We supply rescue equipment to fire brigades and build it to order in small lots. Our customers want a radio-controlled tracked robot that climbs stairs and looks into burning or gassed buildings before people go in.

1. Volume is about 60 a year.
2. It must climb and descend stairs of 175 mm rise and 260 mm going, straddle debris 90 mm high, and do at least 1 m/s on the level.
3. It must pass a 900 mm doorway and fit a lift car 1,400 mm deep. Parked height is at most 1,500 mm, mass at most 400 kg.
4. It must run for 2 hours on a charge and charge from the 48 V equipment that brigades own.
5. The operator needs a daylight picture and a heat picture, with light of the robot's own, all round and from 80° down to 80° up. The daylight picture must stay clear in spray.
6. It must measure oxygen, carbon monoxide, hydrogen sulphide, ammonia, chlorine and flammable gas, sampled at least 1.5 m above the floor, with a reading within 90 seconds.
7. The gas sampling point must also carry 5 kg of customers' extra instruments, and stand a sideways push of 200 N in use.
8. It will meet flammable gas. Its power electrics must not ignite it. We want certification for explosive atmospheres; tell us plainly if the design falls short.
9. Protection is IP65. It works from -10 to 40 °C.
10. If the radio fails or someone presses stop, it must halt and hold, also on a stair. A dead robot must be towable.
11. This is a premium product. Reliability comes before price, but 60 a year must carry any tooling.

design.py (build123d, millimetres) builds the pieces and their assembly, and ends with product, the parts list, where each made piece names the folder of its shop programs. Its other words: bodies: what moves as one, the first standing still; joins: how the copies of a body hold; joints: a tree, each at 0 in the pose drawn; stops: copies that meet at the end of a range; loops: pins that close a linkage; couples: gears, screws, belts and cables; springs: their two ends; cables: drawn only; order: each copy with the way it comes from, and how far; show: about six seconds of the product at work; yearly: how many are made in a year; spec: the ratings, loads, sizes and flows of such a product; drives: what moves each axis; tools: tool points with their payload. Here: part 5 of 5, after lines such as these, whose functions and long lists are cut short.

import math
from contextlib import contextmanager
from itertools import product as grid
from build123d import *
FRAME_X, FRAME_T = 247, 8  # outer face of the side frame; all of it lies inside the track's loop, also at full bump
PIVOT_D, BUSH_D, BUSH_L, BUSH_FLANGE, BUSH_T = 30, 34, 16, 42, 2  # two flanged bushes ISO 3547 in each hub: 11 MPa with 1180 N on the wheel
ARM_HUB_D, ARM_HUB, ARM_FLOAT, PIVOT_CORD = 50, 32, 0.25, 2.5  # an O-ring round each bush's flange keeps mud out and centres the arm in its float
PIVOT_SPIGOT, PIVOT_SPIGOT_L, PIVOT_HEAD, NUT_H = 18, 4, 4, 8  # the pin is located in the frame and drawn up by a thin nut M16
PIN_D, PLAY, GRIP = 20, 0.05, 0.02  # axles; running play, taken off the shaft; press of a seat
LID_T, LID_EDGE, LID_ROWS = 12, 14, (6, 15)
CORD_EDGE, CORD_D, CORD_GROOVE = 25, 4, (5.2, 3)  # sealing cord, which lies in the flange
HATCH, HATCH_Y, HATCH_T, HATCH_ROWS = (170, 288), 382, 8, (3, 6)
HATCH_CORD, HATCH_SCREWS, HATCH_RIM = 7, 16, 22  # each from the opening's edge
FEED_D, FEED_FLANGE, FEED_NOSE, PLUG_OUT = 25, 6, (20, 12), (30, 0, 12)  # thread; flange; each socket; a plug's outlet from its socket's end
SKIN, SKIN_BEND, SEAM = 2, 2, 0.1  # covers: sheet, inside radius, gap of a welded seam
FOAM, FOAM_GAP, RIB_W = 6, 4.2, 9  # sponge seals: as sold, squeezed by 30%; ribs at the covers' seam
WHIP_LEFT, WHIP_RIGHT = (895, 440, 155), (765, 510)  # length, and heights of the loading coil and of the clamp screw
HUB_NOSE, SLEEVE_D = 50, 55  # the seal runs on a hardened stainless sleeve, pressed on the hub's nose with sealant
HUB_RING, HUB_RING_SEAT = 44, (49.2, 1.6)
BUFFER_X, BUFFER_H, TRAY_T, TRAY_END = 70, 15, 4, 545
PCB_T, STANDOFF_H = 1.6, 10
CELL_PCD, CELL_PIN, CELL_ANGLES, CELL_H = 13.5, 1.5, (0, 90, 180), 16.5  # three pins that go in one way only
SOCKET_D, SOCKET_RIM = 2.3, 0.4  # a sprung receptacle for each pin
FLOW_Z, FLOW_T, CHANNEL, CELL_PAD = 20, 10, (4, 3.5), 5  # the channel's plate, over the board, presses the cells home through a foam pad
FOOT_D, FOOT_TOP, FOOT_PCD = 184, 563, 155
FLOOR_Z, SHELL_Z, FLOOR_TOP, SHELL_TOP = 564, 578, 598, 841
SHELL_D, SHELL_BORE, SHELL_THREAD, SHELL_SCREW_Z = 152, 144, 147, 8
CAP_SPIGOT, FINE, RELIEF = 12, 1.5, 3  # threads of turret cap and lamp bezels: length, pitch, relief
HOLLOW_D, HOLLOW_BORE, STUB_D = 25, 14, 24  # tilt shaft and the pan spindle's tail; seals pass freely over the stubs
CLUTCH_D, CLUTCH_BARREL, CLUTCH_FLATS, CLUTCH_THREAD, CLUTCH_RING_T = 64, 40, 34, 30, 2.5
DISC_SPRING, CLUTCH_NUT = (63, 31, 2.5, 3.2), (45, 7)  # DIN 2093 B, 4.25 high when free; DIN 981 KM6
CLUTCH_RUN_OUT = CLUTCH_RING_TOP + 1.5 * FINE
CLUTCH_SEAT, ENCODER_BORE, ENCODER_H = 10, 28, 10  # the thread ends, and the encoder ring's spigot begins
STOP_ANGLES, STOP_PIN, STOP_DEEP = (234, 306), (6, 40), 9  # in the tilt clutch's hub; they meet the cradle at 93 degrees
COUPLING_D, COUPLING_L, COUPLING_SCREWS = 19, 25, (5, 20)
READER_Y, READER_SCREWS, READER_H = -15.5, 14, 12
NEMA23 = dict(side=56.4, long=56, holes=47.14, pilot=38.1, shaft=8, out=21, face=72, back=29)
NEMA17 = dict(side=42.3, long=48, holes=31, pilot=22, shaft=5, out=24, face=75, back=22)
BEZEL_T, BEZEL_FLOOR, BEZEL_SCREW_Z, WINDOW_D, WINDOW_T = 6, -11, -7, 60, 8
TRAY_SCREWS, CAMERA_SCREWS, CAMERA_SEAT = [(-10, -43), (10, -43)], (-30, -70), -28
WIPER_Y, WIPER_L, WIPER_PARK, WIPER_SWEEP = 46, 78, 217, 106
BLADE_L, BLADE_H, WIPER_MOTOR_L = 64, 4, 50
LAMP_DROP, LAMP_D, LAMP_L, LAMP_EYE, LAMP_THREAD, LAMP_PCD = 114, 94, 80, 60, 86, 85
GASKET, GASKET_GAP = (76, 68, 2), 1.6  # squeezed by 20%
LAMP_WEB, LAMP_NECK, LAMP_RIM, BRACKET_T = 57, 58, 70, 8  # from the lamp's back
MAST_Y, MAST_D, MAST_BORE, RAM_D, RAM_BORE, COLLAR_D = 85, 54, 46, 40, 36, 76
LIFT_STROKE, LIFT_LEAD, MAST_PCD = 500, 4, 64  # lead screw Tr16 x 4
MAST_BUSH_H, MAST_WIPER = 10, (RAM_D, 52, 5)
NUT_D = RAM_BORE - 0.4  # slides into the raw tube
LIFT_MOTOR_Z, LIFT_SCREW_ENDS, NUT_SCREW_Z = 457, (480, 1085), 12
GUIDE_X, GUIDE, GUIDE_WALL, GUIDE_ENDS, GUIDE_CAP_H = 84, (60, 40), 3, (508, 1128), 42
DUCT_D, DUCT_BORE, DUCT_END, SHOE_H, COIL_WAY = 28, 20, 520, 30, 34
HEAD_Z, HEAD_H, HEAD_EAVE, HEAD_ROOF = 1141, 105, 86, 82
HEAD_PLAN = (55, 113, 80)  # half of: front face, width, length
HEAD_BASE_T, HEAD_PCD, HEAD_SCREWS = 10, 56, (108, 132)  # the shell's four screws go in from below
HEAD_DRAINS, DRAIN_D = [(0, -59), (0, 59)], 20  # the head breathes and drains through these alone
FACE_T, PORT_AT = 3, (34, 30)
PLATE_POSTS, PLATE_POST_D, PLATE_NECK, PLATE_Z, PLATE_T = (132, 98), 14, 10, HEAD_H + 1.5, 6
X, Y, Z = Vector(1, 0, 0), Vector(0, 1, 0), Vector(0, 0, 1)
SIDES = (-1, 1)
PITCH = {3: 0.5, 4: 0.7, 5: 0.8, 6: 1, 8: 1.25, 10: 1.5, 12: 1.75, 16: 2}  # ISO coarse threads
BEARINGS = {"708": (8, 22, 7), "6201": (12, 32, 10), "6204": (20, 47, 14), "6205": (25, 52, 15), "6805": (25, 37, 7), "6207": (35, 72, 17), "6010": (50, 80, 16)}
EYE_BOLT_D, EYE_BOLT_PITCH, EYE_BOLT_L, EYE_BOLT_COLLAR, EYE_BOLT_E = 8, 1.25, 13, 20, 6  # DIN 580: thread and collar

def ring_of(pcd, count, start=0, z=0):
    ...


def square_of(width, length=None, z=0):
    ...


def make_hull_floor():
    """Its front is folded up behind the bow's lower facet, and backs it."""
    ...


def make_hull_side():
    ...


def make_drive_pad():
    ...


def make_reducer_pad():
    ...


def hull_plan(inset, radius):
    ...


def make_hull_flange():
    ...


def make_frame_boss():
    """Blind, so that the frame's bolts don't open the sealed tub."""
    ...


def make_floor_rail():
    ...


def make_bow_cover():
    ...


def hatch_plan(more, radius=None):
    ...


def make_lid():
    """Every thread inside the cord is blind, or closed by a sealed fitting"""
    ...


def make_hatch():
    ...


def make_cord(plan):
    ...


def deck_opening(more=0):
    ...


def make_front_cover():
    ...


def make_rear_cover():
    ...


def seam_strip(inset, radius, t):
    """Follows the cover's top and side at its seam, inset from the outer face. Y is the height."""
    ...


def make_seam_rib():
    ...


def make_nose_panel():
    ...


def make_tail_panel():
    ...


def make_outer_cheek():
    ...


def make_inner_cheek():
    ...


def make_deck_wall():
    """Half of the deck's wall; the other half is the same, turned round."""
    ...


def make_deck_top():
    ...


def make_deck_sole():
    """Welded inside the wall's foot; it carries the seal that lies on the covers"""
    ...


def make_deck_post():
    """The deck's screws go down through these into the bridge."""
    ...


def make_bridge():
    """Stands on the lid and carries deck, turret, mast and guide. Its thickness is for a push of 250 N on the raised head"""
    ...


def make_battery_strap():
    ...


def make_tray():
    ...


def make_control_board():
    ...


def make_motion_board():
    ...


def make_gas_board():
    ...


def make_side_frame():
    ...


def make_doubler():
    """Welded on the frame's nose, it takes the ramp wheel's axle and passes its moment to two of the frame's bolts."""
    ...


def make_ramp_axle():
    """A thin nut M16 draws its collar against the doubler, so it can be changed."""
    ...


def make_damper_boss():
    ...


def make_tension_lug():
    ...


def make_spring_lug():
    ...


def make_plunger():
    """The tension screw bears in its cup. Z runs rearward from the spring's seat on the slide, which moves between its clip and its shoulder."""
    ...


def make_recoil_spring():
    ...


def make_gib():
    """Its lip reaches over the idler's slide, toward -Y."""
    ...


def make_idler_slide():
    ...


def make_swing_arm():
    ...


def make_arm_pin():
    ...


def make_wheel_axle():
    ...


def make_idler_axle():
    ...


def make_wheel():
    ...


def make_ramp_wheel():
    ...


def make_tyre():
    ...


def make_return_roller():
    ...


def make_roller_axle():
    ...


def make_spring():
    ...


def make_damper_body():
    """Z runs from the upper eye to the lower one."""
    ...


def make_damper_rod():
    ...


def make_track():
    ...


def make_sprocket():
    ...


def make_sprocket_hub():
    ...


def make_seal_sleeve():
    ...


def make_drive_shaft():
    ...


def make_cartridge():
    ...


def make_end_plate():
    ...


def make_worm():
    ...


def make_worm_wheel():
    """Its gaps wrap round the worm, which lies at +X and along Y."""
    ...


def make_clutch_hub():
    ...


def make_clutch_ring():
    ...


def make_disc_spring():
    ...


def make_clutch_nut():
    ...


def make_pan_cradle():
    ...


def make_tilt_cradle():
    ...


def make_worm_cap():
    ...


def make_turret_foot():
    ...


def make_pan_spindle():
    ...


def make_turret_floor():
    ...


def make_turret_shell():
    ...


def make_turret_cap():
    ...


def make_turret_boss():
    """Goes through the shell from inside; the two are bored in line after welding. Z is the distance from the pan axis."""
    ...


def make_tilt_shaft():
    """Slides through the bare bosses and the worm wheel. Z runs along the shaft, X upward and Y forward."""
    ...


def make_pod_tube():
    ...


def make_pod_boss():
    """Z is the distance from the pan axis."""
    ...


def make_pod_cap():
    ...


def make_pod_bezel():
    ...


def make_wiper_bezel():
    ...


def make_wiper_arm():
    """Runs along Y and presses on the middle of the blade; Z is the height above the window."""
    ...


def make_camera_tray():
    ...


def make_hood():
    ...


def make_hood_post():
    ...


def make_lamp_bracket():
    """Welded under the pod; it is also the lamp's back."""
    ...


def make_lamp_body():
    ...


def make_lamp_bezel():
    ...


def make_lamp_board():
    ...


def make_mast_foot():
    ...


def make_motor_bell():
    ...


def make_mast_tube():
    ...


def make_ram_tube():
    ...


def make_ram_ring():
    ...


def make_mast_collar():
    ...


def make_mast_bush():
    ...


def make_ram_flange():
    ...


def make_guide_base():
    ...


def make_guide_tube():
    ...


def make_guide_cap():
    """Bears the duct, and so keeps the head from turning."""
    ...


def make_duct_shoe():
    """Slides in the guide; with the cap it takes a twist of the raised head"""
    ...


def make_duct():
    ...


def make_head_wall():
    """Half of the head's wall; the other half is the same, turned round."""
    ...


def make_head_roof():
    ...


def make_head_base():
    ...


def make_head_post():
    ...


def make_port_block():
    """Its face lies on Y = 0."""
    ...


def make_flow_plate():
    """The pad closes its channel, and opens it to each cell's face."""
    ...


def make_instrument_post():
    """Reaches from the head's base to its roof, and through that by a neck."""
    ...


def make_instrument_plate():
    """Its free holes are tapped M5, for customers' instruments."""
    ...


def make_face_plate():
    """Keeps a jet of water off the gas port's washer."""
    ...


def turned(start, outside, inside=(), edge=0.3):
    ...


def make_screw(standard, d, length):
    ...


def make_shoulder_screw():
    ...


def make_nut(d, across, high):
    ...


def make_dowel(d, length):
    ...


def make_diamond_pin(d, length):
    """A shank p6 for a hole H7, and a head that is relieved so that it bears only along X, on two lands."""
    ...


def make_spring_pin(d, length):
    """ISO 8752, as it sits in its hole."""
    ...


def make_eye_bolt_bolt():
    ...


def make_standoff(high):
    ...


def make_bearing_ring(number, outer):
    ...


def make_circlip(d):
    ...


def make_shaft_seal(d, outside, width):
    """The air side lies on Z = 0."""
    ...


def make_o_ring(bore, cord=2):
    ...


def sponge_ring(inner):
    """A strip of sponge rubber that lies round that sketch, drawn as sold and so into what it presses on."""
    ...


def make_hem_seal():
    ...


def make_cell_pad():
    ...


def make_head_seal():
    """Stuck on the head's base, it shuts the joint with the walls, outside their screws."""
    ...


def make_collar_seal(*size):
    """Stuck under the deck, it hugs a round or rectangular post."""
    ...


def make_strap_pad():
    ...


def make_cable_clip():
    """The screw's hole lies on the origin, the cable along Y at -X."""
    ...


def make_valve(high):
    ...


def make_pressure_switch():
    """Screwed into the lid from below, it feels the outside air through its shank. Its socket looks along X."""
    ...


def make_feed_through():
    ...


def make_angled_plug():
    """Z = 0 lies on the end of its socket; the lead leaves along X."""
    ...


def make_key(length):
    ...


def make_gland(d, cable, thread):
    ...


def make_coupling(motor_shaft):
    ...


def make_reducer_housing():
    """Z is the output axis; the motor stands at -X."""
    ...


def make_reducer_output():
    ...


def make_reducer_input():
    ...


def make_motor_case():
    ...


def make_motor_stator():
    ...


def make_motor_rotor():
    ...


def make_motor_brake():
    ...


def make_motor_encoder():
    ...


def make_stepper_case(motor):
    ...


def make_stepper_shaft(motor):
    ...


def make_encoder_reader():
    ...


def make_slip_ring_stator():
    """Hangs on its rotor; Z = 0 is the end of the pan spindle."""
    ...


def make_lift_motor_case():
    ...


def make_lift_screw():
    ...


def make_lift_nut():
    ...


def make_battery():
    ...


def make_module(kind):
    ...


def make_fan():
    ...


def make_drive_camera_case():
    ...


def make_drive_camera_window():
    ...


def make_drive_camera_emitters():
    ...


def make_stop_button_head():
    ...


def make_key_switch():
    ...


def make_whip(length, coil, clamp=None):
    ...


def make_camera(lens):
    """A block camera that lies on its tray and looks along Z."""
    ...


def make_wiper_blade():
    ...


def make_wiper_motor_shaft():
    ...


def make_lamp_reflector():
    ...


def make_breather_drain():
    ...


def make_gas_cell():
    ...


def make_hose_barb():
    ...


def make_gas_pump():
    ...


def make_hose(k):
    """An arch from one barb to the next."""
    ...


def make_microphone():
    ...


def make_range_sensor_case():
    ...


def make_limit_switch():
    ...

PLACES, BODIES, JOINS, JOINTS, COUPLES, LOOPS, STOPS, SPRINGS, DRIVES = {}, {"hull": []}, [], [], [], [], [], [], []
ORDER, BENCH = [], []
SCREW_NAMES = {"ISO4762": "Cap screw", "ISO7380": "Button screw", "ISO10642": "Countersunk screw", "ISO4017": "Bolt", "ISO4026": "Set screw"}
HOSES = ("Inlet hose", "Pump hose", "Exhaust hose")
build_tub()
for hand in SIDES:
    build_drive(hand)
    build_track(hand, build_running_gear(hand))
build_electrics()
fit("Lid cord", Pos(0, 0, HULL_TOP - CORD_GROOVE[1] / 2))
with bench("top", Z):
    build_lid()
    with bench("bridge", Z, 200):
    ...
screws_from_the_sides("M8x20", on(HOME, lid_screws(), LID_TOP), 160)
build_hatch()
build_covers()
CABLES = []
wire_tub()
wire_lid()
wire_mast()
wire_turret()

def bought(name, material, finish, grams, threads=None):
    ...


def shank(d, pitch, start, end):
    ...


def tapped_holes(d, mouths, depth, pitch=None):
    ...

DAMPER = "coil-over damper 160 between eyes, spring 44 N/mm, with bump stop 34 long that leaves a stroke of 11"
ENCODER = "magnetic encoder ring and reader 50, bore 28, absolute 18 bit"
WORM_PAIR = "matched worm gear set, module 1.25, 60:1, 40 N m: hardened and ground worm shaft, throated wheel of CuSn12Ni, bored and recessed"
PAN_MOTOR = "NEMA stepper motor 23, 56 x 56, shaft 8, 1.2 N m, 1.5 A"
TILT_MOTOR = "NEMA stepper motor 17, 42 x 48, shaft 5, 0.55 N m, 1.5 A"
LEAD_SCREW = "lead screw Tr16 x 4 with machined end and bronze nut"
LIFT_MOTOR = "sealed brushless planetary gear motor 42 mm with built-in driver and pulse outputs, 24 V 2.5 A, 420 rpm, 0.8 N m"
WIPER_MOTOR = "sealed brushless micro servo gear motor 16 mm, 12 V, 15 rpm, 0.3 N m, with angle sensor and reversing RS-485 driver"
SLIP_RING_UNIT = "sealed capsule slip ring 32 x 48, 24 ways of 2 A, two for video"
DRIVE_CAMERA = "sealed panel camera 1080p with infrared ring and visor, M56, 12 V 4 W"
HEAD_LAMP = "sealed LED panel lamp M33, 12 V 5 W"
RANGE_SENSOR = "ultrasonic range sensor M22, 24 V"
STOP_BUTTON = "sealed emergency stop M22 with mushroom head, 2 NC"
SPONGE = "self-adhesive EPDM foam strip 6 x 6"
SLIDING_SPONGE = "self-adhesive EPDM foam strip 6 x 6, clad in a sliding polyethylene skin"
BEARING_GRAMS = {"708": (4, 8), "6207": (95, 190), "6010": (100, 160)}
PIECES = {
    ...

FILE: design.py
    "Key 10x8x50": bought("parallel key DIN6885 A 10 x 8 x 50, steel C45", "steel C45", "steel", 30),
    "Circlip 12": bought("shaft circlip DIN 471 12 x 1, groove 11.5 x 1.1", "spring steel", "blackened steel", 0.5),
    "Circlip 20": bought("shaft circlip DIN 471 20 x 1.2, groove 19 x 1.3", "spring steel", "blackened steel", 1.3),
    "Circlip 25": bought("shaft circlip DIN 471 25 x 1.2, groove 23.9 x 1.3", "spring steel", "blackened steel", 1.9),
    "Circlip 50": bought("shaft circlip DIN 471 50 x 2, groove 47 x 2.15", "spring steel", "blackened steel", 10),
    "Lock nut M16": {"bought": "ISO4035 M16"},
    "Lock nut M3": {"bought": "ISO10511 M3"},
    "Washer M10": {"bought": "ISO7089 M10"},
    "Lifting eye": bought("eye bolt DIN580 M8, 140 kg, steel C15E, zinc-plated", "forged steel C15E", "zinc steel", 47, shank(EYE_BOLT_D, EYE_BOLT_PITCH, -EYE_BOLT_L, 0)),
    "Arm bush": bought("flanged composite bush 30 x 34 x 16, flange 42", "steel", "steel", 29),
    "Damper body": bought(DAMPER, "steel", "black paint", 170),
    "Damper rod": bought(DAMPER, "steel", "chrome", 90),
    "Damper spring": bought(DAMPER, "spring steel", "dark grey paint", 230),
    "Shoulder screw": bought("shoulder screw 10 x 10, M8, ISO 7379, 12.9", "steel", "zinc steel", 21, shank(8, 1.25, 0, -13)),
    "Battery": bought("lithium battery 48 V 60 Ah, 13 cells in series, with protection board, switch input and thermistor, in a steel box", "steel", "#2f4f8f paint", 30000),
    "Rubber buffer": bought("rubber buffer mount 20 x 15 M6, stud 10 mm and tapped hole", "steel and rubber", "black rubber", 16, shank(6, 1, 0, -10) + tapped_holes(6, [(0, 0, BUFFER_H)], -Z * 8)),
    "Fan": bought("fan 80 x 25, 24 V 3 W", "PBT", "black plastic", 85),
    "Servo driver": bought("brushless servo driver 48 V, 50 A, 100 A peak, CAN", "aluminium", "black anodised", 900),
    "Contactor": bought("sealed DC contactor 200 A, coil 24 V, with mirror contact", "PA6", "black plastic", 430),
    "Minus bar": bought("insulated bus bar 150 A, six studs, with cover", "brass and PA6", "black plastic", 130),
    "Precharge unit": bought("precharge relay with resistor 47 ohm 50 W, 48 V, coil 24 V", "aluminium", "aluminium", 110),
    "Brake chopper": bought("brake chopper with resistor, switches at 56 V, 1 kW for 30 s, with thermal cut-out", "aluminium", "aluminium", 520),
    "Main fuse": bought("fuse 125 A 80 V in its holder", "PA6", "black plastic", 110),
    "Fuse block": bought("covered fuse block with two feed studs, for six blade fuses 80 V: 2 x 3 A, 2 x 10 A, 2 x 25 A", "PA6", "black plastic", 150),
    "Charge diode": bought("ideal diode module 80 V 30 A", "aluminium", "aluminium", 110),
    "Barrier": bought("intrinsically safe isolating supply, Ex ib, 12 V 0.3 A, with RS-485", "PA6", "#2f4f8f plastic", 130),
    "Converter 24 V": bought("DC-DC converter 48 V to 24 V 10 A", "aluminium", "aluminium", 300),
    "Converter 12 V": bought("DC-DC converter 48 V to 12 V 10 A", "aluminium", "aluminium", 300),
    "Data radio": bought("sealed data radio 12 V 5 W", "aluminium", "black anodised", 280),
    "Video radio": bought("sealed video encoder and radio 12 V 12 W", "aluminium", "black anodised", 320),
    "Junction box": bought("sealed junction box with two rows of plugs, to 20 A", "aluminium", "grey paint", 220),
    "Long standoff": bought("hexagon standoff M3 x 20, male and female", "brass", "brass", 3, shank(3, 0.5, 0, -6) + tapped_holes(3, [(0, 0, FLOW_Z)], -Z * 6.5)),
    "Standoff": bought("hexagon standoff M3 x 10, male and female", "brass", "brass", 2, shank(3, 0.5, 0, -6) + tapped_holes(3, [(0, 0, STANDOFF_H)], -Z * 6.5)),
    "Lid cord": bought("O-ring cord 4 mm, spliced, nbr", "rubber NBR", "black rubber", 44),
    "Hatch cord": bought("O-ring cord 4 mm, spliced, nbr", "rubber NBR", "black rubber", 15),
    "Feed-through": bought("gas-tight feed-through M25 x 1.5 with O-ring and a keyed socket on each side, inserts of 2 x 25 A to 19 x 3 A", "brass", "nickel-plated", 70,
                           shank(FEED_D, FINE, 0, -LID_T) + shank(FEED_NOSE[0], 1, FEED_FLANGE + FEED_NOSE[1], FEED_FLANGE)
                           + shank(FEED_NOSE[0], 1, -LID_T - FEED_NOSE[1], -LID_T)),
    "Angled plug": bought("sealed angled plug with coupling nut M20 x 1, keyed to its feed-through", "PA6 and brass", "black plastic", 35,
                          tapped_holes(FEED_NOSE[0], [(0, 0, 2 - FEED_NOSE[1])], Z * (FEED_NOSE[1] - 2), 1)),
    "Pressure switch": bought("pressure switch M12 x 1.5 with O-ring and plug, closed above 30 mbar, 60 V", "brass", "nickel-plated", 70, shank(12, FINE, 0, -LID_T)),
    "Fill valve": bought("capped nitrogen fill valve M12 x 1.5 with O-ring", "brass", "nickel-plated", 22, shank(12, FINE, 0, -HATCH_T)),
    "Relief valve": bought("relief valve M12 x 1.5 with O-ring, opens at 450 mbar", "brass", "nickel-plated", 18, shank(12, FINE, 0, -HATCH_T)),
    "Cable gland M12": bought("sealed gland M12 x 1.5 with O-ring, for cable of 3 to 6.5 mm", "brass", "nickel-plated", 14, shank(12, 1.5, 0, -8)),
    "Twin gland M12": bought("sealed gland M12 x 1.5 with O-ring, insert for two cables of 3 mm", "brass", "nickel-plated", 14, shank(12, 1.5, 0, -8)),
    "Head seal": bought(SPONGE, "foam", "black rubber", 4),
    "Cell pad": bought("self-adhesive closed-cell EPDM foam, cut from 5 mm sheet", "foam", "black rubber", 2),
    "Hem seal": bought(SLIDING_SPONGE, "foam", "black rubber", 20),
    "Deck seal": bought(SLIDING_SPONGE, "foam", "black rubber", 10),
    "Seam seal": bought("self-adhesive EPDM foam, cut from 6 mm sheet", "foam", "black rubber", 2),
    "Turret collar seal": bought(SPONGE, "foam", "black rubber", 5),
    "Mast collar seal": bought(SPONGE, "foam", "black rubber", 2),
    "Guide collar seal": bought(SPONGE, "foam", "black rubber", 2),
    "Strap pad": bought("self-adhesive EPDM rubber strip 30 x 3", "rubber EPDM", "black rubber", 35),
    "Rod wiper": bought("rod wiper seal 40 x 52 x 5, nbr", "rubber", "black rubber", 12),
    "Cable clip": bought("P-clip for cable of 3 to 4 mm, M3", "PA6", "black plastic", 0.4),
    "Cable grip": bought("rubber cable grip with collar, for a 20 mm bore and 4 mm cable", "rubber EPDM", "black rubber", 5),
    "Worm": bought(WORM_PAIR, "case-hardened steel 16MnCr5", "steel", 90),
    "Worm wheel": bought(WORM_PAIR, "bronze", "bronze", 225),
    "Disc spring": bought("disc spring DIN 2093 B, 63 x 31 x 2.5, 4.25 high when free, 7190 N", "spring steel", "blackened steel", 46),
    "Clutch nut": bought("shaft lock nut DIN 981 KM6, M30 x 1.5", "steel", "steel", 43, tapped_holes(CLUTCH_THREAD, [(0, 0, 0)], Z * CLUTCH_NUT[1], FINE)),
    "Encoder ring": bought(ENCODER, "steel", "blackened steel", 100),
    "Encoder reader": bought(ENCODER, "zinc", "zinc", 15, tapped_holes(3, [(s * READER_SCREWS / 2, READER_Y, 0) for s in SIDES], -Z * 7)),
    "Slip ring rotor": bought(SLIP_RING_UNIT, "PBT", "black plastic", 15),
    "Slip ring stator": bought(SLIP_RING_UNIT, "PBT", "black plastic", 60),
    "Coupling 8x5": bought("beam coupling 19 x 25, bores 8 and 5, for set screws", "aluminium", "aluminium", 15, tapped_holes(4, [(0, COUPLING_D / 2, z) for z in COUPLING_SCREWS], -Y * 5.5)),
    "Coupling 8x8": bought("beam coupling 19 x 25, bores 8 and 8, for set screws", "aluminium", "aluminium", 15, tapped_holes(4, [(0, COUPLING_D / 2, z) for z in COUPLING_SCREWS], -Y * 5.5)),
    "Pan stepper case": bought(PAN_MOTOR, "laminated steel", "black paint", 690),
    "Pan stepper shaft": bought(PAN_MOTOR, "steel", "steel", 12),
    "Tilt stepper case": bought(TILT_MOTOR, "laminated steel", "black paint", 380, tapped_holes(3, square_of(NEMA17["holes"]), -Z * 4.5)),
    "Tilt stepper shaft": bought(TILT_MOTOR, "steel", "steel", 5),
    "Lift screw": bought(LEAD_SCREW, "steel C45", "steel", 760),
    "Lift nut": bought(LEAD_SCREW, "bronze", "bronze", 270, [t for s in SIDES for t in tapped_holes(4, [(s * NUT_D / 2, 0, NUT_SCREW_Z)], -X * s * 7)]),
    "Lift motor case": bought(LIFT_MOTOR, "steel", "zinc steel", 650, tapped_holes(4, ring_of(32, 4, 45), -Z * 8)),
    "Lift motor shaft": bought(LIFT_MOTOR, "steel C45", "steel", 12),
    "Drive camera case": bought(DRIVE_CAMERA, "aluminium", "white paint", 420, shank(56, 1.5, 0, -20)),
    "Drive camera window": bought(DRIVE_CAMERA, "glass", "black plastic", 20),
    "Drive camera emitters": bought(DRIVE_CAMERA, "acrylic", "white plastic", 1),
    "Head lamp case": bought(HEAD_LAMP, "aluminium", "black anodised", 90, shank(33, 1.5, 0, -15)),
    "Head lamp lens": bought(HEAD_LAMP, "glass", "white plastic", 9),
    "Range sensor case": bought(RANGE_SENSOR, "brass", "#303030 paint", 70, shank(22, 1.5, 0, -20)),
    "Range sensor face": bought(RANGE_SENSOR, "PBT", "grey plastic", 1),
    "Microphone": bought("sealed panel microphone M22, 12 V", "stainless steel", "polished stainless steel", 60, shank(22, 1.5, 0, -20)),
    "Charging socket": bought("capped charging socket M33, 60 V 20 A, with a pilot contact that its plug opens", "brass", "nickel-plated", 110, shank(33, 1.5, 0, -15)),
    "Alarm": bought("panel sounder M22, 24 V", "PA6", "black plastic", 25, shank(22, 1.5, 0, -20)),
    "Release socket": bought("capped panel socket M22, two poles, 24 V 5 A", "brass", "nickel-plated", 45, shank(22, 1.5, 0, -15)),
    "Stop button body": bought(STOP_BUTTON, "PA6", "yellow plastic", 42, shank(22, 1.5, 0, -13)),
    "Stop button head": bought(STOP_BUTTON, "PA6", "red plastic", 14),
    "Key switch": bought("sealed key switch M22, on and off", "zinc", "chrome", 70, shank(22, 1.5, 0, -13)),
    "Antenna socket": bought("N bulkhead socket, 50 ohm", "brass", "nickel-plated", 38, shank(16, 1.5, 0, -16) + shank(16, 1, 14, 5)),
    "Panel nut M12": bought("panel nut M12 x 1.5", "brass", "nickel-plated", 3, tapped_holes(12, [(0, 0, 0)], Z * 4, 1.5)),
    "Panel nut M16": bought("panel nut M16 x 1.5", "brass", "nickel-plated", 5, tapped_holes(16, [(0, 0, 0)], Z * 4, 1.5)),
    "Panel nut M22": bought("panel nut M22 x 1.5", "brass", "nickel-plated", 9, tapped_holes(22, [(0, 0, 0)], Z * 5, 1.5)),
    "Panel nut M33": bought("panel nut M33 x 1.5", "brass", "nickel-plated", 18, tapped_holes(33, [(0, 0, 0)], Z * 5, 1.5)),
    "Panel nut M56": bought("panel nut M56 x 1.5", "brass", "nickel-plated", 50, tapped_holes(56, [(0, 0, 0)], Z * 6, 1.5)),
    "Data whip": bought("whip antenna 900 mm, loaded, N plug", "stainless steel", "stainless steel", 210, tapped_holes(16, [(0, 0, 0)], Z * 9, 1)),
    "Video whip": bought("whip antenna 770 mm, loaded, N plug", "stainless steel", "stainless steel", 200, tapped_holes(16, [(0, 0, 0)], Z * 9, 1)),
    "O-ring 20.5": {"bought": "ORING 20.5x2"},
    "O-ring 42": {"bought": "ORING 42x2.5"},
    "O-ring 44": {"bought": "ORING 44x2"},
    "O-ring 76.5": {"bought": "ORING 76.5x2"},
    "O-ring 116": {"bought": "ORING 116x2"},
    "O-ring 140": {"bought": "ORING 140x2"},
    "O-ring 27": {"bought": "ORING 27x3"},
    "Lamp reflector": bought("LED reflector 16 mm", "PC", "white plastic", 0.5),
    "Lamp glass": bought("toughened glass disc 78 x 5", "glass", "clear", 60),
    "Lamp diffuser": bought("toughened opal glass disc 78 x 5", "glass", "white plastic", 60),
    "Glass window": bought("toughened glass disc 60 x 8", "glass", "clear", 56),
    "Germanium window": bought("germanium window 60 x 8", "germanium", "chrome", 120),
    "Wiper motor case": bought(WIPER_MOTOR, "brass", "nickel-plated", 55, shank(10, 1, 0, 18)),
    "Wiper motor shaft": bought(WIPER_MOTOR, "stainless steel", "stainless steel", 3, shank(3, 0.5, 24, 28.5)),
    "Wiper blade": bought("wiper blade 64 long, with steel backing and saddle", "rubber EPDM", "black rubber", 1),
    "Zoom camera": bought("block camera 1080p, 33x zoom, RS-485 looped through, relay output, 12 V 5 W", "aluminium", "black plastic", 280, tapped_holes(3, [(0, CAMERA_SEAT, z) for z in CAMERA_SCREWS], Y * 6)),
    "Thermal camera": bought("thermal camera 384 x 288, RS-485, relay output, 12 V 3 W", "aluminium", "black plastic", 250, tapped_holes(3, [(0, CAMERA_SEAT, z) for z in CAMERA_SCREWS], Y * 6)),
    "Limit switch": bought("flat reed switch 24 V, worked by a magnet", "PBT", "black plastic", 8),
    "Sealing washer": bought("steel washer M10 with bonded nbr sealing lip", "steel and rubber", "zinc steel", 1.5),
    "Ring magnet": bought("neodymium magnet, 20 (-0.1) across with a bore of 10, 5 thick, poles on its faces", "neodymium", "nickel-plated", 9),
    "Lamp gasket": bought("flat silicone gasket 76 x 68 x 2", "silicone", "white rubber", 2),
    "Cable bush": bought("nylon cable bush for a 12 mm hole", "PA6", "black plastic", 0.2),
    "Gas cell": bought("plug-in 4-series gas cell (galvanic for O2; electrochemical for CO, H2S, NH3 or Cl2; flameproof catalytic for flammable gas)", "ABS", "grey plastic", 6),
    "Pin socket": bought("solder receptacle with a spring contact, for a 1.5 mm pin", "brass", "gold", 0.1),
    "Breather drain": bought("breather drain M20 x 1.5 with O-ring, IP65", "stainless steel", "stainless steel", 50, shank(DRAIN_D, FINE, 0, -HEAD_BASE_T)),
    "Gas port": bought("gas sampling port M10 with sintered flame arrester and water stop", "stainless steel", "polished stainless steel", 18, shank(10, 1.5, 0, -12)),
    "Gas pump": bought("brushless micro diaphragm gas pump, 12 V 0.6 W, 0.5 L/min, with two barbs", "PPS", "black plastic", 30),
    "Hose barb": bought("hose barb fitting M5, hose 4 mm, straight, stainless", "stainless steel", "stainless steel", 2.5, shank(5, PITCH[5], 0, -5)),
    "Diamond pin": bought("diamond dowel pin 4 x 16, hardened and ground, shank p6, head h6", "steel", "steel", 1.3),
    "Spring pin 5x60": bought("slotted spring pin ISO 8752 5 x 60, heavy duty", "spring steel", "blackened steel", 5.5),
    **{hose: bought("FKM hose 6 x 4, cut to length", "rubber FKM", "black rubber", 4) for hose in HOSES},
}
for piece in PLACES:
    kind, _, size = piece.rpartition(" ")
    for standard in (code for code, word in SCREW_NAMES.items() if word == kind):
        PIECES[piece] = {"bought": f"{standard} {size}"}
    if kind == "Dowel":
        PIECES[piece] = {"bought": f"ISO2338 {size}"}
for number, sizes in BEARINGS.items():
    for k, ring in enumerate(("inner", "outer")):
        name = f"sealed {'angular contact ' * (number == '708')}ball bearing {number}, " + " x ".join(map(str, sizes))
        PIECES[f"Bearing {number} {ring} ring"] = (bought(name, "bearing steel 100Cr6", "steel", BEARING_GRAMS[number][k])
                                                   if number in BEARING_GRAMS else {"bought": f"BEARING {number}"})
PIECES["Dowel 6x40"] = bought("hardened dowel pin 6 m6 x 40, steel, ISO 8734", "hardened steel, 60 HRC", "steel", 8.9)  # the tilt's stop pins
PIECES["Wiper arm"]["flexible"] = True
PIECES["Arm pin"]["threads"] = PIECES["Ramp axle"]["threads"] = shank(16, PITCH[16], FRAME_X - FRAME_T + 1, FRAME_X - FRAME_T - NUT_H)
PIECES["Clutch hub"]["threads"] = shank(CLUTCH_THREAD, FINE, CLUTCH_SEAT, CLUTCH_RUN_OUT)
PIECES["Turret cap"]["threads"] = shank(SHELL_THREAD, FINE, -CAP_SPIGOT, -RELIEF)
PIECES["Turret shell"]["threads"] = tapped_holes(SHELL_THREAD, [(0, 0, SHELL_TOP)], -Z * CAP_SPIGOT, FINE)
PIECES["Lamp body"]["threads"] = shank(LAMP_THREAD, FINE, LAMP_RIM, LAMP_NECK + RELIEF)
PIECES["Lamp bezel"]["threads"] = tapped_holes(LAMP_THREAD, [(0, 0, LAMP_NECK)], Z * (LAMP_RIM - LAMP_NECK), FINE)


def copies(piece, shape):
    return [place * shape for place in PLACES[piece]]


if __name__ == "__main__":
    assembly = Compound(children=[
        *copies("Hull floor", make_hull_floor()),  # Hull floor
        *copies("Floor rail", make_floor_rail()),  # Floor rail
        *copies("Hull side", make_hull_side()),  # Hull side
        *copies("Frame boss", make_frame_boss()),  # Frame boss
        *copies("Drive pad", make_drive_pad()),  # Drive pad
        *copies("Reducer pad", make_reducer_pad()),  # Reducer pad
        *copies("Hull flange", make_hull_flange()),  # Hull flange
        *copies("Bow cover", make_bow_cover()),  # Bow cover
        *copies("Dowel 10x24", make_dowel(10, 24)),  # Dowel 10x24
        *copies("Reducer housing", make_reducer_housing()),  # Reducer housing
        *copies("Reducer output", make_reducer_output()),  # Reducer output
        *copies("Reducer input", make_reducer_input()),  # Reducer input
        *copies("Motor case", make_motor_case()),  # Motor case
        *copies("Motor stator", make_motor_stator()),  # Motor stator
        *copies("Motor rotor", make_motor_rotor()),  # Motor rotor
        *copies("Motor brake", make_motor_brake()),  # Motor brake
        *copies("Motor encoder", make_motor_encoder()),  # Motor encoder
        *copies("Cap screw M8x25", make_screw("ISO4762", 8, 25)),  # Cap screw M8x25
        *copies("Sealing washer", turned(0, [(16, 1.5)], [(10, 1.5)], 0)),  # Sealing washer
        *copies("Cap screw M10x25", make_screw("ISO4762", 10, 25)),  # Cap screw M10x25
        *copies("Cap screw M10x30", make_screw("ISO4762", 10, 30)),  # Cap screw M10x30
        *copies("Cartridge", make_cartridge()),  # Cartridge
        *copies("O-ring 76.5", make_o_ring(76.5)),  # O-ring 76.5
        *copies("Drive shaft", make_drive_shaft()),  # Drive shaft
        *copies("Bearing 6207 inner ring", make_bearing_ring("6207", outer=False)),  # Bearing 6207 inner ring
        *copies("Bearing 6207 outer ring", make_bearing_ring("6207", outer=True)),  # Bearing 6207 outer ring
        *copies("Key 10x8x50", make_key(50)),  # Key 10x8x50
        *copies("Key 10x8x45", make_key(45)),  # Key 10x8x45
        *copies("Shaft seal 55", make_shaft_seal(SLEEVE_D, 72, 8)),  # Shaft seal 55
        *copies("Side frame", make_side_frame()),  # Side frame
        *copies("Doubler", make_doubler()),  # Doubler
        *copies("Damper boss", make_damper_boss()),  # Damper boss
        *copies("Tension lug", make_tension_lug()),  # Tension lug
        *copies("Idler slide", make_idler_slide()),  # Idler slide
        *copies("Idler axle", make_idler_axle()),  # Idler axle
        *copies("Spring lug", make_spring_lug()),  # Spring lug
        *copies("Recoil spring", make_recoil_spring()),  # Recoil spring
        *copies("Plunger", make_plunger()),  # Plunger
        *copies("Gib", make_gib()),  # Gib
        *copies("Lock nut M16", make_nut(16, 24, NUT_H)),  # Lock nut M16
        *copies("Bolt M16x100", make_screw("ISO4017", 16, 100)),  # Bolt M16x100
        *copies("Wheel", make_wheel()),  # Wheel
        *copies("Tyre", make_tyre()),  # Tyre
        *copies("Bearing 6204 inner ring", make_bearing_ring("6204", outer=False)),  # Bearing 6204 inner ring
        *copies("Bearing 6204 outer ring", make_bearing_ring("6204", outer=True)),  # Bearing 6204 outer ring
        *copies("Circlip 20", make_circlip(20)),  # Circlip 20
        *copies("Swing arm", make_swing_arm()),  # Swing arm
        *copies("Wheel axle", make_wheel_axle()),  # Wheel axle
        *copies("Arm bush", turned(BUSH_T - BUSH_L, [(BUSH_D + 2 * GRIP, 0), (BUSH_FLANGE, BUSH_T)], [(PIVOT_D, BUSH_T)])),  # Arm bush
        *copies("O-ring 42", make_o_ring(BUSH_FLANGE, PIVOT_CORD)),  # O-ring 42
        *copies("Arm pin", make_arm_pin()),  # Arm pin
        *copies("Bolt M12x25", make_screw("ISO4017", 12, 25)),  # Bolt M12x25
        *copies("Damper body", make_damper_body()),  # Damper body
        *copies("Damper rod", make_damper_rod()),  # Damper rod
        *copies("Damper spring", make_spring()),  # Damper spring
        *copies("Shoulder screw", make_shoulder_screw()),  # Shoulder screw
        *copies("Roller axle", make_roller_axle()),  # Roller axle
        *copies("Return roller", make_return_roller()),  # Return roller
        *copies("Ramp axle", make_ramp_axle()),  # Ramp axle
        *copies("Bolt M12x45", make_screw("ISO4017", 12, 45)),  # Bolt M12x45
        *copies("Ramp wheel", make_ramp_wheel()),  # Ramp wheel
        *copies("Bearing 6205 inner ring", make_bearing_ring("6205", outer=False)),  # Bearing 6205 inner ring
        *copies("Bearing 6205 outer ring", make_bearing_ring("6205", outer=True)),  # Bearing 6205 outer ring
        *copies("Sprocket hub", make_sprocket_hub()),  # Sprocket hub
        *copies("Seal sleeve", make_seal_sleeve()),  # Seal sleeve
        *copies("O-ring 44", make_o_ring(HUB_RING)),  # O-ring 44
        *copies("Sprocket", make_sprocket()),  # Sprocket
        *copies("End plate", make_end_plate()),  # End plate
        *copies("Track", make_track()),  # Track
        *copies("Battery", make_battery()),  # Battery
        *copies("Battery strap", make_battery_strap()),  # Battery strap
        *copies("Strap pad", make_strap_pad()),  # Strap pad
        *copies("Cap screw M6x12", make_screw("ISO4762", 6, 12)),  # Cap screw M6x12
        *copies("Rubber buffer", turned(-10, [(6, 0), (20, BUFFER_H)], [(0, BUFFER_H - 8), (6, BUFFER_H)])),  # Rubber buffer
        *copies("Tray", make_tray()),  # Tray
        *copies("Fan", make_fan()),  # Fan
        *copies("Cap screw M4x30", make_screw("ISO4762", 4, 30)),  # Cap screw M4x30
        *copies("Servo driver", make_module("Servo driver")),  # Servo driver
        *copies("Contactor", make_module("Contactor")),  # Contactor
        *copies("Main fuse", make_module("Main fuse")),  # Main fuse
        *copies("Fuse block", make_module("Fuse block")),  # Fuse block
        *copies("Charge diode", make_module("Charge diode")),  # Charge diode
        *copies("Barrier", make_module("Barrier")),  # Barrier
        *copies("Minus bar", make_module("Minus bar")),  # Minus bar
        *copies("Precharge unit", make_module("Precharge unit")),  # Precharge unit
        *copies("Brake chopper", make_module("Brake chopper")),  # Brake chopper
        *copies("Converter 24 V", make_module("Converter")),  # Converter 24 V
        *copies("Converter 12 V", make_module("Converter")),  # Converter 12 V
        *copies("Cap screw M4x8", make_screw("ISO4762", 4, 8)),  # Cap screw M4x8
        *copies("Standoff", make_standoff(STANDOFF_H)),  # Standoff
        *copies("Control board", make_control_board()),  # Control board
        *copies("Cap screw M3x6", make_screw("ISO4762", 3, 6)),  # Cap screw M3x6
        *copies("Cap screw M6x10", make_screw("ISO4762", 6, 10)),  # Cap screw M6x10
        *copies("Lid", make_lid()),  # Lid
        *copies("Lid cord", make_cord(hull_plan(CORD_EDGE, 14))),  # Lid cord
        *copies("Hem seal", make_hem_seal()),  # Hem seal
        *copies("Feed-through", make_feed_through()),  # Feed-through
        *copies("Angled plug", make_angled_plug()),  # Angled plug
        *copies("Pressure switch", make_pressure_switch()),  # Pressure switch

        *copies("Hatch cord", make_cord(hatch_plan(HATCH_CORD))),  # Hatch cord
        *copies("Hatch", make_hatch()),  # Hatch
        *copies("Fill valve", make_valve(26)),  # Fill valve
        *copies("Relief valve", make_valve(16)),  # Relief valve
        *copies("Cable gland M12", make_gland(12, 6.5, 8)),  # Cable gland M12
        *copies("Data radio", make_module("Radio")),  # Data radio
        *copies("Video radio", make_module("Radio")),  # Video radio
        *copies("Junction box", make_module("Junction box")),  # Junction box
        *copies("Motion board", make_motion_board()),  # Motion board
        *copies("Washer M10", turned(0, [(20, 2)], [(10.5, 2)], 0)),  # Washer M10
        *copies("Lifting eye", make_eye_bolt_bolt()),  # Lifting eye
        *copies("Spring pin 5x60", make_spring_pin(5, 60)),  # Spring pin 5x60
        *copies("Cable clip", make_cable_clip()),  # Cable clip
        *copies("Cap screw M3x8", make_screw("ISO4762", 3, 8)),  # Cap screw M3x8
        *copies("Bridge", make_bridge()),  # Bridge
        *copies("Turret foot", make_turret_foot()),  # Turret foot
        *copies("Bearing 6010 inner ring", make_bearing_ring("6010", outer=False)),  # Bearing 6010 inner ring
        *copies("Bearing 6010 outer ring", make_bearing_ring("6010", outer=True)),  # Bearing 6010 outer ring
        *copies("Shaft seal 140", make_shaft_seal(140, 170, 12)),  # Shaft seal 140
        *copies("Pan spindle", make_pan_spindle()),  # Pan spindle
        *copies("Circlip 50", make_circlip(50)),  # Circlip 50
        *copies("Cap screw M8x20", make_screw("ISO4762", 8, 20)),  # Cap screw M8x20
        *copies("Clutch hub", make_clutch_hub()),  # Clutch hub
        *copies("Clutch ring", make_clutch_ring()),  # Clutch ring
        *copies("Disc spring", make_disc_spring()),  # Disc spring
        *copies("Clutch nut", make_clutch_nut()),  # Clutch nut
        *copies("Encoder ring", turned(0, [(50, ENCODER_H)], [(ENCODER_BORE, ENCODER_H)])),  # Encoder ring
        *copies("Worm wheel", make_worm_wheel()),  # Worm wheel
        *copies("Set screw M8x10", make_screw("ISO4026", 8, 10)),  # Set screw M8x10
        *copies("Pan cradle", make_pan_cradle()),  # Pan cradle
        *copies("Encoder reader", make_encoder_reader()),  # Encoder reader
        *copies("Cap screw M3x12", make_screw("ISO4762", 3, 12)),  # Cap screw M3x12
        *copies("Worm", make_worm()),  # Worm
        *copies("Bearing 708 inner ring", make_bearing_ring("708", outer=False)),  # Bearing 708 inner ring
        *copies("Bearing 708 outer ring", make_bearing_ring("708", outer=True)),  # Bearing 708 outer ring
        *copies("Worm cap", make_worm_cap()),  # Worm cap
        *copies("Cap screw M3x10", make_screw("ISO4762", 3, 10)),  # Cap screw M3x10
        *copies("Coupling 8x8", make_coupling(8)),  # Coupling 8x8
        *copies("Set screw M4x5", make_screw("ISO4026", 4, 5)),  # Set screw M4x5
        *copies("Pan stepper case", make_stepper_case(NEMA23)),  # Pan stepper case
        *copies("Pan stepper shaft", make_stepper_shaft(NEMA23)),  # Pan stepper shaft
        *copies("Cap screw M5x10", make_screw("ISO4762", 5, 10)),  # Cap screw M5x10
        *copies("Cap screw M8x30", make_screw("ISO4762", 8, 30)),  # Cap screw M8x30
        *copies("Dowel 6x30", make_dowel(6, 30)),  # Dowel 6x30
        *copies("Slip ring rotor", turned(-14, [(8, -2.5), (20, 0), (HOLLOW_BORE - 0.1, 15)])),  # Slip ring rotor
        *copies("Slip ring stator", make_slip_ring_stator()),  # Slip ring stator
        *copies("Mast foot", make_mast_foot()),  # Mast foot
        *copies("Bearing 6201 inner ring", make_bearing_ring("6201", outer=False)),  # Bearing 6201 inner ring
        *copies("Bearing 6201 outer ring", make_bearing_ring("6201", outer=True)),  # Bearing 6201 outer ring
        *copies("Lift screw", make_lift_screw()),  # Lift screw
        *copies("Circlip 12", make_circlip(12)),  # Circlip 12
        *copies("Ram tube", make_ram_tube()),  # Ram tube
        *copies("Ram ring", make_ram_ring()),  # Ram ring
        *copies("Lift nut", make_lift_nut()),  # Lift nut
        *copies("Countersunk screw M4x10", make_screw("ISO10642", 4, 10)),  # Countersunk screw M4x10
        *copies("Mast tube", make_mast_tube()),  # Mast tube
        *copies("Mast bush", make_mast_bush()),  # Mast bush
        *copies("Mast collar", make_mast_collar()),  # Mast collar
        *copies("Rod wiper", make_shaft_seal(*MAST_WIPER)),  # Rod wiper
        *copies("Set screw M6x10", make_screw("ISO4026", 6, 10)),  # Set screw M6x10
        *copies("Ram flange", make_ram_flange()),  # Ram flange
        *copies("Motor bell", make_motor_bell()),  # Motor bell
        *copies("Lift motor case", make_lift_motor_case()),  # Lift motor case
        *copies("Lift motor shaft", turned(-8, [(8, 22)])),  # Lift motor shaft
        *copies("Cap screw M4x10", make_screw("ISO4762", 4, 10)),  # Cap screw M4x10
        *copies("Cap screw M5x25", make_screw("ISO4762", 5, 25)),  # Cap screw M5x25
        *copies("Guide base", make_guide_base()),  # Guide base
        *copies("Guide tube", make_guide_tube()),  # Guide tube
        *copies("Cap screw M5x16", make_screw("ISO4762", 5, 16)),  # Cap screw M5x16
        *copies("Cap screw M5x14", make_screw("ISO4762", 5, 14)),  # Cap screw M5x14
        *copies("Deck wall", make_deck_wall()),  # Deck wall
        *copies("Deck top", make_deck_top()),  # Deck top
        *copies("Deck post", make_deck_post()),  # Deck post
        *copies("Deck sole", make_deck_sole()),  # Deck sole
        *copies("Turret collar seal", make_collar_seal(FOOT_D)),  # Turret collar seal
        *copies("Mast collar seal", make_collar_seal(COLLAR_D)),  # Mast collar seal
        *copies("Guide collar seal", make_collar_seal(*GUIDE)),  # Guide collar seal
        *copies("Deck seal", sponge_ring(deck_opening(1))),  # Deck seal
        *copies("Twin gland M12", make_gland(12, 6.5, 8)),  # Twin gland M12
        *copies("Panel nut M12", make_nut(12, 15, 4)),  # Panel nut M12
        *copies("Button screw M6x35", make_screw("ISO7380", 6, 35)),  # Button screw M6x35
        *copies("Turret floor", make_turret_floor()),  # Turret floor
        *copies("O-ring 140", make_o_ring(140)),  # O-ring 140
        *copies("Diamond pin", make_diamond_pin(4, 16)),  # Diamond pin
        *copies("Dowel 4x16", make_dowel(4, 16)),  # Dowel 4x16
        *copies("Tilt cradle", make_tilt_cradle()),  # Tilt cradle
        *copies("Coupling 8x5", make_coupling(5)),  # Coupling 8x5
        *copies("Tilt stepper case", make_stepper_case(NEMA17)),  # Tilt stepper case
        *copies("Tilt stepper shaft", make_stepper_shaft(NEMA17)),  # Tilt stepper shaft
        *copies("Countersunk screw M5x45", make_screw("ISO10642", 5, 45)),  # Countersunk screw M5x45
        *copies("Cap screw M6x45", make_screw("ISO4762", 6, 45)),  # Cap screw M6x45
        *copies("Turret shell", make_turret_shell()),  # Turret shell
        *copies("Turret boss", make_turret_boss()),  # Turret boss
        *copies("Bearing 6805 inner ring", make_bearing_ring("6805", outer=False)),  # Bearing 6805 inner ring
        *copies("Bearing 6805 outer ring", make_bearing_ring("6805", outer=True)),  # Bearing 6805 outer ring
        *copies("Shaft seal 25", make_shaft_seal(25, 37, 7)),  # Shaft seal 25
        *copies("Countersunk screw M5x12", make_screw("ISO10642", 5, 12)),  # Countersunk screw M5x12
        *copies("Dowel 6x40", make_dowel(*STOP_PIN)),  # Dowel 6x40
        *copies("Tilt shaft", make_tilt_shaft()),  # Tilt shaft
        *copies("Cable bush", turned(7, [(11.9, 10.8)], [(10.4, 10.8)], 0.2)),  # Cable bush
        *copies("Circlip 25", make_circlip(25)),  # Circlip 25
        *copies("O-ring 20.5", make_o_ring(20.5)),  # O-ring 20.5
        *copies("Turret cap", make_turret_cap()),  # Turret cap
        *copies("Pod tube", make_pod_tube()),  # Pod tube
        *copies("Pod boss", make_pod_boss()),  # Pod boss
        *copies("Pod cap", make_pod_cap()),  # Pod cap
        *copies("Hood post", make_hood_post()),  # Hood post
        *copies("Lamp bracket", make_lamp_bracket()),  # Lamp bracket
        *copies("Lamp body", make_lamp_body()),  # Lamp body
        *copies("Lamp board", make_lamp_board()),  # Lamp board
        *copies("Lamp reflector", make_lamp_reflector()),  # Lamp reflector
        *copies("Lamp gasket", turned(-GASKET[2] / 2, [(GASKET[0], GASKET[2] / 2)], [(GASKET[1], GASKET[2] / 2)], 0)),  # Lamp gasket
        *copies("Lamp diffuser", turned(0, [(78, 5)])),  # Lamp diffuser
        *copies("Lamp bezel", make_lamp_bezel()),  # Lamp bezel
        *copies("Cap screw M4x16", make_screw("ISO4762", 4, 16)),  # Cap screw M4x16
        *copies("Wiper bezel", make_wiper_bezel()),  # Wiper bezel
        *copies("Glass window", turned(0, [(WINDOW_D - 0.2, WINDOW_T)])),  # Glass window
        *copies("O-ring 116", make_o_ring(116)),  # O-ring 116
        *copies("Wiper motor case", turned(-WIPER_MOTOR_L, [(16, -1.5), (10, 18)], [(0, 4), (4.1, 18)])),  # Wiper motor case
        *copies("Wiper motor shaft", make_wiper_motor_shaft()),  # Wiper motor shaft
        *copies("Wiper arm", make_wiper_arm()),  # Wiper arm
        *copies("Wiper blade", make_wiper_blade()),  # Wiper blade
        *copies("Lock nut M3", make_nut(3, 5.5, 4)),  # Lock nut M3
        *copies("Camera tray", make_camera_tray()),  # Camera tray
        *copies("Zoom camera", make_camera(46)),  # Zoom camera
        *copies("Hood", make_hood()),  # Hood
        *copies("Button screw M4x8", make_screw("ISO7380", 4, 8)),  # Button screw M4x8
        *copies("Lamp glass", turned(0, [(78, 5)])),  # Lamp glass
        *copies("Pod bezel", make_pod_bezel()),  # Pod bezel
        *copies("Germanium window", turned(0, [(WINDOW_D - 0.2, WINDOW_T)])),  # Germanium window
        *copies("Thermal camera", make_camera(40)),  # Thermal camera
        *copies("Limit switch", make_limit_switch()),  # Limit switch
        *copies("Duct", make_duct()),  # Duct
        *copies("Ring magnet", turned(-2.5, [(DUCT_BORE - 0.1, 2.5)], [(10, 2.5)])),  # Ring magnet
        *copies("Duct shoe", make_duct_shoe()),  # Duct shoe
        *copies("Guide cap", make_guide_cap()),  # Guide cap
        *copies("O-ring 27", make_o_ring(DUCT_D - 1, 3)),  # O-ring 27
        *copies("Head base", make_head_base()),  # Head base
        *copies("Head seal", make_head_seal()),  # Head seal
        *copies("Cap screw M5x20", make_screw("ISO4762", 5, 20)),  # Cap screw M5x20
        *copies("Cable grip", turned(-10, [(DUCT_BORE + 0.6, 0), (DUCT_D - 2, 3)], [(3.8, 3)], 0.8)),  # Cable grip
        *copies("Set screw M5x12", make_screw("ISO4026", 5, 12)),  # Set screw M5x12
        *copies("Gas board", make_gas_board()),  # Gas board
        *copies("Pin socket", turned(-5, [(SOCKET_D - 0.1, 0), (3, SOCKET_RIM)], [(0, -4.5), (CELL_PIN, SOCKET_RIM)], 0)),  # Pin socket
        *copies("Long standoff", make_standoff(FLOW_Z)),  # Long standoff
        *copies("Gas cell", make_gas_cell()),  # Gas cell
        *copies("Port block", make_port_block()),  # Port block
        *copies("Countersunk screw M4x16", make_screw("ISO10642", 4, 16)),  # Countersunk screw M4x16
        *copies("Flow plate", make_flow_plate()),  # Flow plate
        *copies("Hose barb", make_hose_barb()),  # Hose barb
        *copies("Gas pump", make_gas_pump()),  # Gas pump
        *copies("Cap screw M3x16", make_screw("ISO4762", 3, 16)),  # Cap screw M3x16
        *copies("Inlet hose", make_hose(0)),  # Inlet hose
        *copies("Pump hose", make_hose(1)),  # Pump hose
        *copies("Exhaust hose", make_hose(2)),  # Exhaust hose
        *copies("Head post", make_head_post()),  # Head post
        *copies("Cell pad", make_cell_pad()),  # Cell pad
        *copies("Head wall", make_head_wall()),  # Head wall
        *copies("Head roof", make_head_roof()),  # Head roof
        *copies("Instrument post", make_instrument_post()),  # Instrument post
        *copies("Instrument plate", make_instrument_plate()),  # Instrument plate
        *copies("Countersunk screw M5x20", make_screw("ISO10642", 5, 20)),  # Countersunk screw M5x20
        *copies("Breather drain", make_breather_drain()),  # Breather drain
        *copies("Gas port", turned(-12, [(10, 0), (19, 7)], [(3, 1), (5, 7)], 0.8)),  # Gas port
        *copies("Face plate", make_face_plate()),  # Face plate
        *copies("Cap screw M4x20", make_screw("ISO4762", 4, 20)),  # Cap screw M4x20
        *copies("Front cover", make_front_cover()),  # Front cover
        *copies("Nose panel", make_nose_panel()),  # Nose panel
        *copies("Outer cheek", make_outer_cheek()),  # Outer cheek
        *copies("Inner cheek", make_inner_cheek()),  # Inner cheek
        *copies("Seam rib", make_seam_rib()),  # Seam rib
        *copies("Drive camera case", make_drive_camera_case()),  # Drive camera case
        *copies("Drive camera window", make_drive_camera_window()),  # Drive camera window
        *copies("Drive camera emitters", make_drive_camera_emitters()),  # Drive camera emitters
        *copies("Panel nut M56", make_nut(56, 64, 6)),  # Panel nut M56
        *copies("Head lamp case", turned(-35, [(33, 0), (42, 9)], [(0, 3), (30, 9)], 1)),  # Head lamp case
        *copies("Head lamp lens", turned(3, [(30, 8)], edge=1.5)),  # Head lamp lens
        *copies("Panel nut M33", make_nut(33, 39, 5)),  # Panel nut M33
        *copies("Range sensor case", make_range_sensor_case()),  # Range sensor case
        *copies("Range sensor face", turned(8, [(12, 10)])),  # Range sensor face
        *copies("Panel nut M22", make_nut(22, 27, 5)),  # Panel nut M22
        *copies("Microphone", make_microphone()),  # Microphone
        *copies("Rear cover", make_rear_cover()),  # Rear cover
        *copies("Tail panel", make_tail_panel()),  # Tail panel
        *copies("Seam seal", seam_strip(SEAM, SKIN + SKIN_BEND, FOAM)),  # Seam seal
        *copies("Charging socket", turned(-30, [(33, 0), (44, 4), (38, 20)], edge=1)),  # Charging socket
        *copies("Alarm", turned(-35, [(22, 0), (30, 12)], [(0, 9), (16, 12)], 1)),  # Alarm
        *copies("Release socket", turned(-30, [(22, 0), (30, 4), (26, 16)], edge=1)),  # Release socket
        *copies("Stop button body", turned(-47, [(20, -13), (22, 0), (29.5, 11)])),  # Stop button body
        *copies("Stop button head", make_stop_button_head()),  # Stop button head
        *copies("Key switch", make_key_switch()),  # Key switch
        *copies("Antenna socket", turned(-16, [(16, 0), (22, 5), (16, 14)])),  # Antenna socket
        *copies("Panel nut M16", make_nut(16, 20, 4)),  # Panel nut M16
        *copies("Button screw M6x12", make_screw("ISO7380", 6, 12)),  # Button screw M6x12
        *copies("Data whip", make_whip(*WHIP_LEFT)),  # Data whip
        *copies("Video whip", make_whip(*WHIP_RIGHT)),  # Video whip
    ])

product = {
    "name": "Tracked fire reconnaissance robot",
    "yearly": 60,
    "pieces": PIECES,
    "bodies": BODIES,
    "joins": JOINS,
    "joints": JOINTS,
    "stops": STOPS,
    "loops": LOOPS,
    "couples": COUPLES,
    "springs": SPRINGS,
    "drives": DRIVES,
    "tools": [{"on": "Instrument plate-1", "at": [0, MAST_Y, HEAD_Z + PLATE_Z + PLATE_T], "payload_kg": 5}],
    "cables": CABLES,
    "order": ORDER,
    "show": [{"move": {"left track": 360, "right track": 360}, "seconds": 2, "steady": True},
             {"move": {"lift": LIFT_STROKE, "pan": 60, "tilt": -30}, "seconds": 2},
             {"light": True, "move": {"pan": -120, "tilt": 60, "wiper": WIPER_SWEEP}, "seconds": 2},
             {"move": {"lift": 0, "pan": 0, "tilt": 0, "wiper": 0}, "seconds": 1.5}],
    "spec": {"size": [800, 1266, 1345], "grams": 344000,
             "volts": 48, "run_hours": 2,
             "flows": [{"of": "air", "bar": 0.05, "in": [PORT_AT[0], MAST_Y - HEAD_PLAN[2] - 4, HEAD_Z + PORT_AT[1]],
                        "out": [-PORT_AT[0], MAST_Y + HEAD_PLAN[2] + 4, HEAD_Z + PORT_AT[1]], "bore": 2}],
             "ip": 65},  # the mast isn't tight: it breathes through an open drain
}
